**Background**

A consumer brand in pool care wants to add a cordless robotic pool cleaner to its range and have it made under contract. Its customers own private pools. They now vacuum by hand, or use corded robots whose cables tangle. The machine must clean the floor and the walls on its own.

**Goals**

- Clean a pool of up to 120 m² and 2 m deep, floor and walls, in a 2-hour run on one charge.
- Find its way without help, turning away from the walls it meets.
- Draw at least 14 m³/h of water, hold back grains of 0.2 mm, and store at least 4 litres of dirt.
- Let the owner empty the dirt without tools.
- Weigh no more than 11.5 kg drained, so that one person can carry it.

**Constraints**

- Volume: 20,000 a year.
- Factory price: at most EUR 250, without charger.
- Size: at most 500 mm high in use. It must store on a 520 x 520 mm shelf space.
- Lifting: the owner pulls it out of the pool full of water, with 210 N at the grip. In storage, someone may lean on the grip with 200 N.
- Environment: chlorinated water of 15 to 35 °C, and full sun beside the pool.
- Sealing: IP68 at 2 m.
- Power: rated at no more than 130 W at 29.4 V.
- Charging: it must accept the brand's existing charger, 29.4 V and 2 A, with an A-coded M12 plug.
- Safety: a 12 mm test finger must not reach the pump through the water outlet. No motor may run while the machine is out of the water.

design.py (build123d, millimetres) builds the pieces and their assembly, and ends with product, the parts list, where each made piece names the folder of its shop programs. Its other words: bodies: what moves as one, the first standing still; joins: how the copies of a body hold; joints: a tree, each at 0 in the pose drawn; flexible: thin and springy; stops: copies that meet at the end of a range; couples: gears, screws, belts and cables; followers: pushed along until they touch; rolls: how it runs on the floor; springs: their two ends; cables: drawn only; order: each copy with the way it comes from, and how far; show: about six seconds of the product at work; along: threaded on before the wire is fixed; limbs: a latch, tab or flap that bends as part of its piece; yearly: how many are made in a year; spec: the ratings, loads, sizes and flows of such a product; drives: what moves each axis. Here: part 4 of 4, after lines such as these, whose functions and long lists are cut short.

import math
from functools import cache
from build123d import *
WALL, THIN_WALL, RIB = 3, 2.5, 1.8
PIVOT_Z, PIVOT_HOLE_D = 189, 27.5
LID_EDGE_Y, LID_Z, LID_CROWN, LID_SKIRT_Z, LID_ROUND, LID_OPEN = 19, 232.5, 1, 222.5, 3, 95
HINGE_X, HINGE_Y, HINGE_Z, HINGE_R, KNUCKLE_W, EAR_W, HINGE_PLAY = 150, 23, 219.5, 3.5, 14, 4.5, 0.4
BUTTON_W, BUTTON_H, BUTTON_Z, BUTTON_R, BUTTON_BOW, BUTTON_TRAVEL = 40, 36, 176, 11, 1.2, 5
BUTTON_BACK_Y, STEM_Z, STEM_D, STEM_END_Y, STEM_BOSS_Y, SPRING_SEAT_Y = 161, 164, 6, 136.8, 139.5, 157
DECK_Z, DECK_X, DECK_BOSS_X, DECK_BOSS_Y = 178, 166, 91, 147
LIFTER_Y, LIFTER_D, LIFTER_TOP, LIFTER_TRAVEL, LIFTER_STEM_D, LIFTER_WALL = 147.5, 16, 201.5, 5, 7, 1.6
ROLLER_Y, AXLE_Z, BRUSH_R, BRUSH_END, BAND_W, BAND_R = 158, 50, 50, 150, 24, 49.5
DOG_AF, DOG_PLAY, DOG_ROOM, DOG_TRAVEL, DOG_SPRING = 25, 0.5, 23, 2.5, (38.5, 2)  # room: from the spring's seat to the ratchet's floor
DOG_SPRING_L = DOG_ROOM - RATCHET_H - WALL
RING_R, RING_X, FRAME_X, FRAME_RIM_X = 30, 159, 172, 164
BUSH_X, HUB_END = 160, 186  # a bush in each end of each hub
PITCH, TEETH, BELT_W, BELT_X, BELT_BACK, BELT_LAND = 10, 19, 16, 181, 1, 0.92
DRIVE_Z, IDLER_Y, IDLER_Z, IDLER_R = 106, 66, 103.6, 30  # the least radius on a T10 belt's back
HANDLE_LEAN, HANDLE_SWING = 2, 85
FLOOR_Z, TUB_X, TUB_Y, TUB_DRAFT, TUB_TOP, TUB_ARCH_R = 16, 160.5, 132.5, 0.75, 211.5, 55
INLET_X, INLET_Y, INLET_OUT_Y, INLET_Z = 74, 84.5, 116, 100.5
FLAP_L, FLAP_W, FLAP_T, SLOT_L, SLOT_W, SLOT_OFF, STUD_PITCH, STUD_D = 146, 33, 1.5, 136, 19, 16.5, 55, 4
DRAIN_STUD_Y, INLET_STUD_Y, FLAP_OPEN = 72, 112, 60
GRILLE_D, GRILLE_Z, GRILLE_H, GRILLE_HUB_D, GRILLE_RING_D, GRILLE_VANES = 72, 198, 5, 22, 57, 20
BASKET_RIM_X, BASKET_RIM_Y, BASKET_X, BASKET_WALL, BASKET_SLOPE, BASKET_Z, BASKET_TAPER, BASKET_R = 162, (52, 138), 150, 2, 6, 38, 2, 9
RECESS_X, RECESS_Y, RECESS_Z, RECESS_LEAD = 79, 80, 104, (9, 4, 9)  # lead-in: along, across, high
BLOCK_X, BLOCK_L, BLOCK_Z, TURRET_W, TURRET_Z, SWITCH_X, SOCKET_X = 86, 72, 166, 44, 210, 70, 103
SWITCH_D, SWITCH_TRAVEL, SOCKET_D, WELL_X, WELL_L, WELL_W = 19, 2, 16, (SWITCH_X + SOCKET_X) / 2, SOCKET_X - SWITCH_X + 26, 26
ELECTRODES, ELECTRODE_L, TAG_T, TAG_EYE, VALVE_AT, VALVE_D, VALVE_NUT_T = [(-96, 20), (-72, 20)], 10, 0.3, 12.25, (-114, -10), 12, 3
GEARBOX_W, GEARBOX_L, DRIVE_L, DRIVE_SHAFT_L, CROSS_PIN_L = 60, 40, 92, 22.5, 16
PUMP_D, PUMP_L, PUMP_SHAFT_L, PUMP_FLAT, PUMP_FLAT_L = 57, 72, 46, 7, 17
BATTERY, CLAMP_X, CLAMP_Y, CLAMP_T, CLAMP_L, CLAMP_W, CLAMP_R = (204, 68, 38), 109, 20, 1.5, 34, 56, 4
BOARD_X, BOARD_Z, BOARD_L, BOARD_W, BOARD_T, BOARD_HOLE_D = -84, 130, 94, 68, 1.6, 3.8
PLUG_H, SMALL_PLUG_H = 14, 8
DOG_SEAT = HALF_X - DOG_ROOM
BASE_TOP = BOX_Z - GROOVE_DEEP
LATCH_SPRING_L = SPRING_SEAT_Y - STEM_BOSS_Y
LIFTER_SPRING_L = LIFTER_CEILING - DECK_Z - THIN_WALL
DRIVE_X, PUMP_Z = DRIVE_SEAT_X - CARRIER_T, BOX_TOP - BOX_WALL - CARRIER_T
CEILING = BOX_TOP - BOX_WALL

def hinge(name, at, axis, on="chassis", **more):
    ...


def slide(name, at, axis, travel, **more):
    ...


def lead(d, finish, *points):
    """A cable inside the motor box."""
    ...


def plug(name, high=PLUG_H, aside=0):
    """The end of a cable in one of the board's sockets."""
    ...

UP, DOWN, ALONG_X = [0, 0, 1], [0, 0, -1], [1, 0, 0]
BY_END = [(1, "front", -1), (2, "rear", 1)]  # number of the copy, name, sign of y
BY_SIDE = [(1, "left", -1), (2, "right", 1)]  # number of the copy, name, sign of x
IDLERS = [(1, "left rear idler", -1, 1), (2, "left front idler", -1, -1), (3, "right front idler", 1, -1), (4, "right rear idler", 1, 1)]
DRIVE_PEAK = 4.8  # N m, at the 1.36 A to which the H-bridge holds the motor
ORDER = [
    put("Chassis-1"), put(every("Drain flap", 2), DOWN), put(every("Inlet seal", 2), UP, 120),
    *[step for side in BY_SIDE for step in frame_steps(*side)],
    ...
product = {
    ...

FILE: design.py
    "joints": [
        hinge("drive", [DRIVE_X, 0, DRIVE_Z], ALONG_X), hinge("far pulley", [-BELT_X, 0, DRIVE_Z], ALONG_X),
        *[hinge(f"{side} {name} roller", [x * BUSH_X, way * ROLLER_Y, AXLE_Z], ALONG_X) for n, name, way in BY_END for k, side, x in BY_SIDE],
        slide("freewheel", [0, ROLLER_Y, AXLE_Z], ALONG_X, [0, DOG_TRAVEL], on="right rear roller"), slide("backstop", [-HUB_END, 0, DRIVE_Z], ALONG_X, [0, DOG_TRAVEL]),
        *[hinge(name, [x * BELT_X, y * IDLER_Y, IDLER_Z], ALONG_X) for n, name, x, y in IDLERS],
        hinge("impeller", [0, 0, PUMP_Z], UP), slide("switch", [SWITCH_X, 0, TURRET_Z], DOWN, [0, SWITCH_TRAVEL]),
        hinge("handle", [0, 0, PIVOT_Z], ALONG_X, range=[-HANDLE_SWING - HANDLE_LEAN, HANDLE_SWING - HANDLE_LEAN], holds_by="load"),  # the float keeps it up in water; in air it falls to a stop
        *[joint for n, name, way in BY_END for joint in (
            slide(f"{name} button", [0, way * BUTTON_BACK_Y, BUTTON_Z], [0, -way, 0], [0, BUTTON_TRAVEL]),
            hinge(f"{name} lid", [0, way * HINGE_Y, HINGE_Z], [way, 0, 0], range=[0, LID_OPEN], after={f"{name} button": BUTTON_TRAVEL}),
            slide(f"{name} lifter", [0, way * LIFTER_Y, DECK_Z], UP, [0, LIFTER_TRAVEL]),
            slide(f"{name} basket", [0, way * sum(BASKET_RIM_Y) / 2, TUB_TOP], UP, [0, 190], comes_out=True, holds_by="hand", after={f"{name} button": BUTTON_TRAVEL, f"{name} lid": LID_OPEN}))]],
    "stops": [
        *[{"joint": "handle", "at": way * HANDLE_SWING - HANDLE_LEAN, "between": ["Handle stop-2", "Side frame-2"]} for way in (-1, 1)],
        *[stop for n, name, way in BY_END for stop in (
            {"joint": f"{name} lid", "at": LID_OPEN, "between": [f"Lid-{n}", "Bridge-1"]},
            {"joint": f"{name} button", "at": 0, "between": [f"Latch button-{n}", f"Latch deck-{n}"]},
            {"joint": f"{name} button", "at": BUTTON_TRAVEL, "between": [f"Latch button-{n}", f"Latch deck-{n}"]},
            {"joint": f"{name} lifter", "at": LIFTER_TRAVEL, "between": [f"Lifter washer-{n}", f"Latch deck-{n}"]},
            {"joint": f"{name} basket", "at": 0, "between": [f"Filter basket-{n}", "Chassis-1"]})]],
    "couples": [  # only the freewheel joins the left belt's wheels to the right belt's
        *[{"follows": f"right {name} roller", "drive": "drive", "between": [f"Pulley-{2 * n}", "Pulley-6"], "belt": "Belt-2"} for n, name, way in BY_END],
        *[{"follows": name, "drive": "left rear roller", "between": [wheel, "Pulley-3"], "belt": "Belt-1"} for name, wheel in (("left front roller", "Pulley-1"), ("far pulley", "Pulley-5"))],
        *[{"follows": name, "drive": "drive" if x > 0 else "left rear roller", "between": [f"Idler-{n}", "Pulley-6" if x > 0 else "Pulley-3"], "belt": "Belt-2" if x > 0 else "Belt-1", "crossed": True}
          for n, name, x, y in IDLERS]],
    "followers": [
        *[{"joint": f"{name} lifter", "between": [f"Lid lifter-{n}", f"Lid-{n}"], "toward": 1} for n, name, way in BY_END],
        {"joint": "freewheel", "between": ["Ratchet dog-1", "Centre socket-2"], "toward": -1}, {"joint": "backstop", "between": ["Ratchet dog-2", "Pulley-5"], "toward": -1}],
    "limbs": [{"name": f"{name} flap", "of": f"Inlet flap-{n}", "box": [[-FLAP_L, -FLAP_W, -0.1], [FLAP_L, -STUD_D, 2 * FLAP_T]],
               "at": [0, way * (INLET_STUD_Y - STUD_D), RECESS_Z + WALL], "axis": [-way, 0, 0], "range": [0, FLAP_OPEN]} for n, name, way in BY_END],
    "springs": [
        {"copy": "Dog spring-1", "from": ["right rear roller", [-DOG_SEAT, ROLLER_Y, AXLE_Z]], "to": ["freewheel", [-DOG_SEAT - DOG_SPRING_L, ROLLER_Y, AXLE_Z]]},
        {"copy": "Dog spring-2", "from": ["chassis", [-FRAME_X, 0, DRIVE_Z]], "to": ["backstop", [-FRAME_X - DOG_SPRING_L, 0, DRIVE_Z]]},
    ] + [spring for n, name, way in BY_END for spring in (
        {"copy": f"Latch spring-{n}", "from": ["chassis", [0, way * (SPRING_SEAT_Y - LATCH_SPRING_L), STEM_Z]], "to": [f"{name} button", [0, way * SPRING_SEAT_Y, STEM_Z]]},
        {"copy": f"Lifter spring-{n}", "from": ["chassis", [0, way * LIFTER_Y, DECK_Z + THIN_WALL]], "to": [f"{name} lifter", [0, way * LIFTER_Y, DECK_Z + THIN_WALL + LIFTER_SPRING_L]]})],
    "rolls": {"along": [0, -1, 0], "wheels": [[f"{side} {name} roller", f"Brush sleeve-{2 * n + k - 2}"] for n, name, way in BY_END for k, side, x in BY_SIDE], "driven_by": "right rear roller"},
    "drives": [
        {"joint": "drive", "by": ["Drive motor-1", "Drive shaft-1"], "rated": 3, "peak": DRIVE_PEAK, "speed": 192, "brake": False},
        {"joint": "impeller", "by": ["Pump motor-1", "Pump shaft-1"], "rated": 0.2, "peak": 0.28, "speed": 16800, "brake": False}],
    # Rails: the pack gives 25.9 V (29.4 V full), 10 A at most, through the 7 A fuse F1 and the power switch, which cuts both motors and is the stop button.
    # The board makes 3.3 V, 25 mA from it, or from the charger, for the controller, the tilt sensor, the lamp and the drive's encoder.
    # The charger feeds the pack through J3, F2, the switch Q3 and a diode, 2 A. The controller turns Q3 on only while the pack's thermistor reads 0 to 45 C.
    # Drive motor: 0.9 A, 1.36 A peak, from the H-bridge U3, with its Hall encoder, on the six-core lead to J4.
    # Pump motor: 3.2 A, 4.5 A peak, switched by Q1, with its speed input and tacho, on the four-core lead to J5.
    # Pack with thermistor: three-core lead to J1. Power switch: two-core lead to J2, and its status lamp, 6 mA, to J7. Charging socket: two-core lead to J3.
    # Water electrodes: two wires to J8. Neither motor runs while they are dry, or while the charger is on.
    "cables": [
        lead(4, "red rubber", (-70, 0, BASE_TOP + BATTERY[2]), (-70, 0, 76), (-84, 12, 81), (-108, 20, 83), (-125, 2, 85), (-114, -19, 88), (-92, -26, 95), *plug("J1")),  # a loop, so that the cover comes off
        lead(3.6, "black rubber", (SWITCH_X, 0, TURRET_Z - 34), (SWITCH_X - 2, -4, 158), (57, -16, 143), (42, -29, 133), (20, -33, 124), (-18, -33, 108), (-34, -28, 97), *plug("J2")),
        lead(3, "red rubber", (SOCKET_X, 0, TURRET_Z - 19), (SOCKET_X - 2, 2, 168), (84, 10, 151), (60, 20, 141), (42, 29, 133), (20, 33, 126), (-18, 33, 112), (-34, 28, 99), *plug("J3")),
        lead(3.6, "grey rubber", (DRIVE_X - DRIVE_L + 3, 17, DRIVE_Z), (37, 26, 104), (24, 33, 100), (-18, 33, 92), (-48, 26, 88), *plug("J4")),
        lead(4, "blue rubber", (-PUMP_D / 2, 0, PUMP_Z - PUMP_L + 12), (-37, 0, 82), (-44, 0, 92), *plug("J5")),
        lead(2.4, "white rubber", (SWITCH_X, 5, TURRET_Z - 34), (SWITCH_X - 3, 7, 158), (56, 14, 143), (38, 26, 124), (20, 33, 116), (-18, 33, 103), (-44, 33, 100), (-58, 30, 106), *plug("J7", SMALL_PLUG_H)),
        *[lead(1.2, "yellow rubber", (x, y + TAG_EYE, CEILING - TAG_T), (x, 35, 140), (x, 35.5, 126), (x, 35, 112), ((x + BOARD_X) / 2, 31, 107), *plug("J8", SMALL_PLUG_H, side * 2))
          for side, (x, y) in zip((-1, 1), ELECTRODES)]],
    "order": ORDER,
    "show": [
        {"move": {"switch": SWITCH_TRAVEL}, "seconds": 0.2},
        {"move": {"drive": 500, "impeller": -3400, "front flap": FLAP_OPEN, "rear flap": FLAP_OPEN}, "seconds": 2.8, "steady": True},
        {"move": {"switch": 0, "front flap": 0, "rear flap": 0, "handle": -70, "front button": BUTTON_TRAVEL}, "seconds": 0.7},
        {"move": {"front lid": LID_OPEN}, "seconds": 0.7},
        {"move": {"front basket": 120}, "seconds": 0.6},
        {"move": {"front basket": 0}, "seconds": 0.5},
        {"move": {"front lid": 0}, "seconds": 0.6},
        {"move": {"front button": 0, "handle": 0}, "seconds": 0.6}],
    "spec": {
        "grams": 10400, "size": [470, None, None], "volts": 29.4, "watts": 130, "run_hours": 2, "ip": 68, "depth_m": 2, "rpm": 2800,
        "loads": [{"on": "Float half-1", "newtons": 210, "way": UP},  # lifted from the pool, full of water
                  {"joint": "drive", "newton_metres": DRIVE_PEAK}],  # a stone jams a roller
        "flows": [{"of": "water", "in": [0, way * (INLET_Y + 6.6), FLOOR_Z + 2], "out": [0, 20, GRILLE_Z - 5], "open": {f"{name} flap": FLAP_OPEN}, "bore": 8} for n, name, way in BY_END]},
}
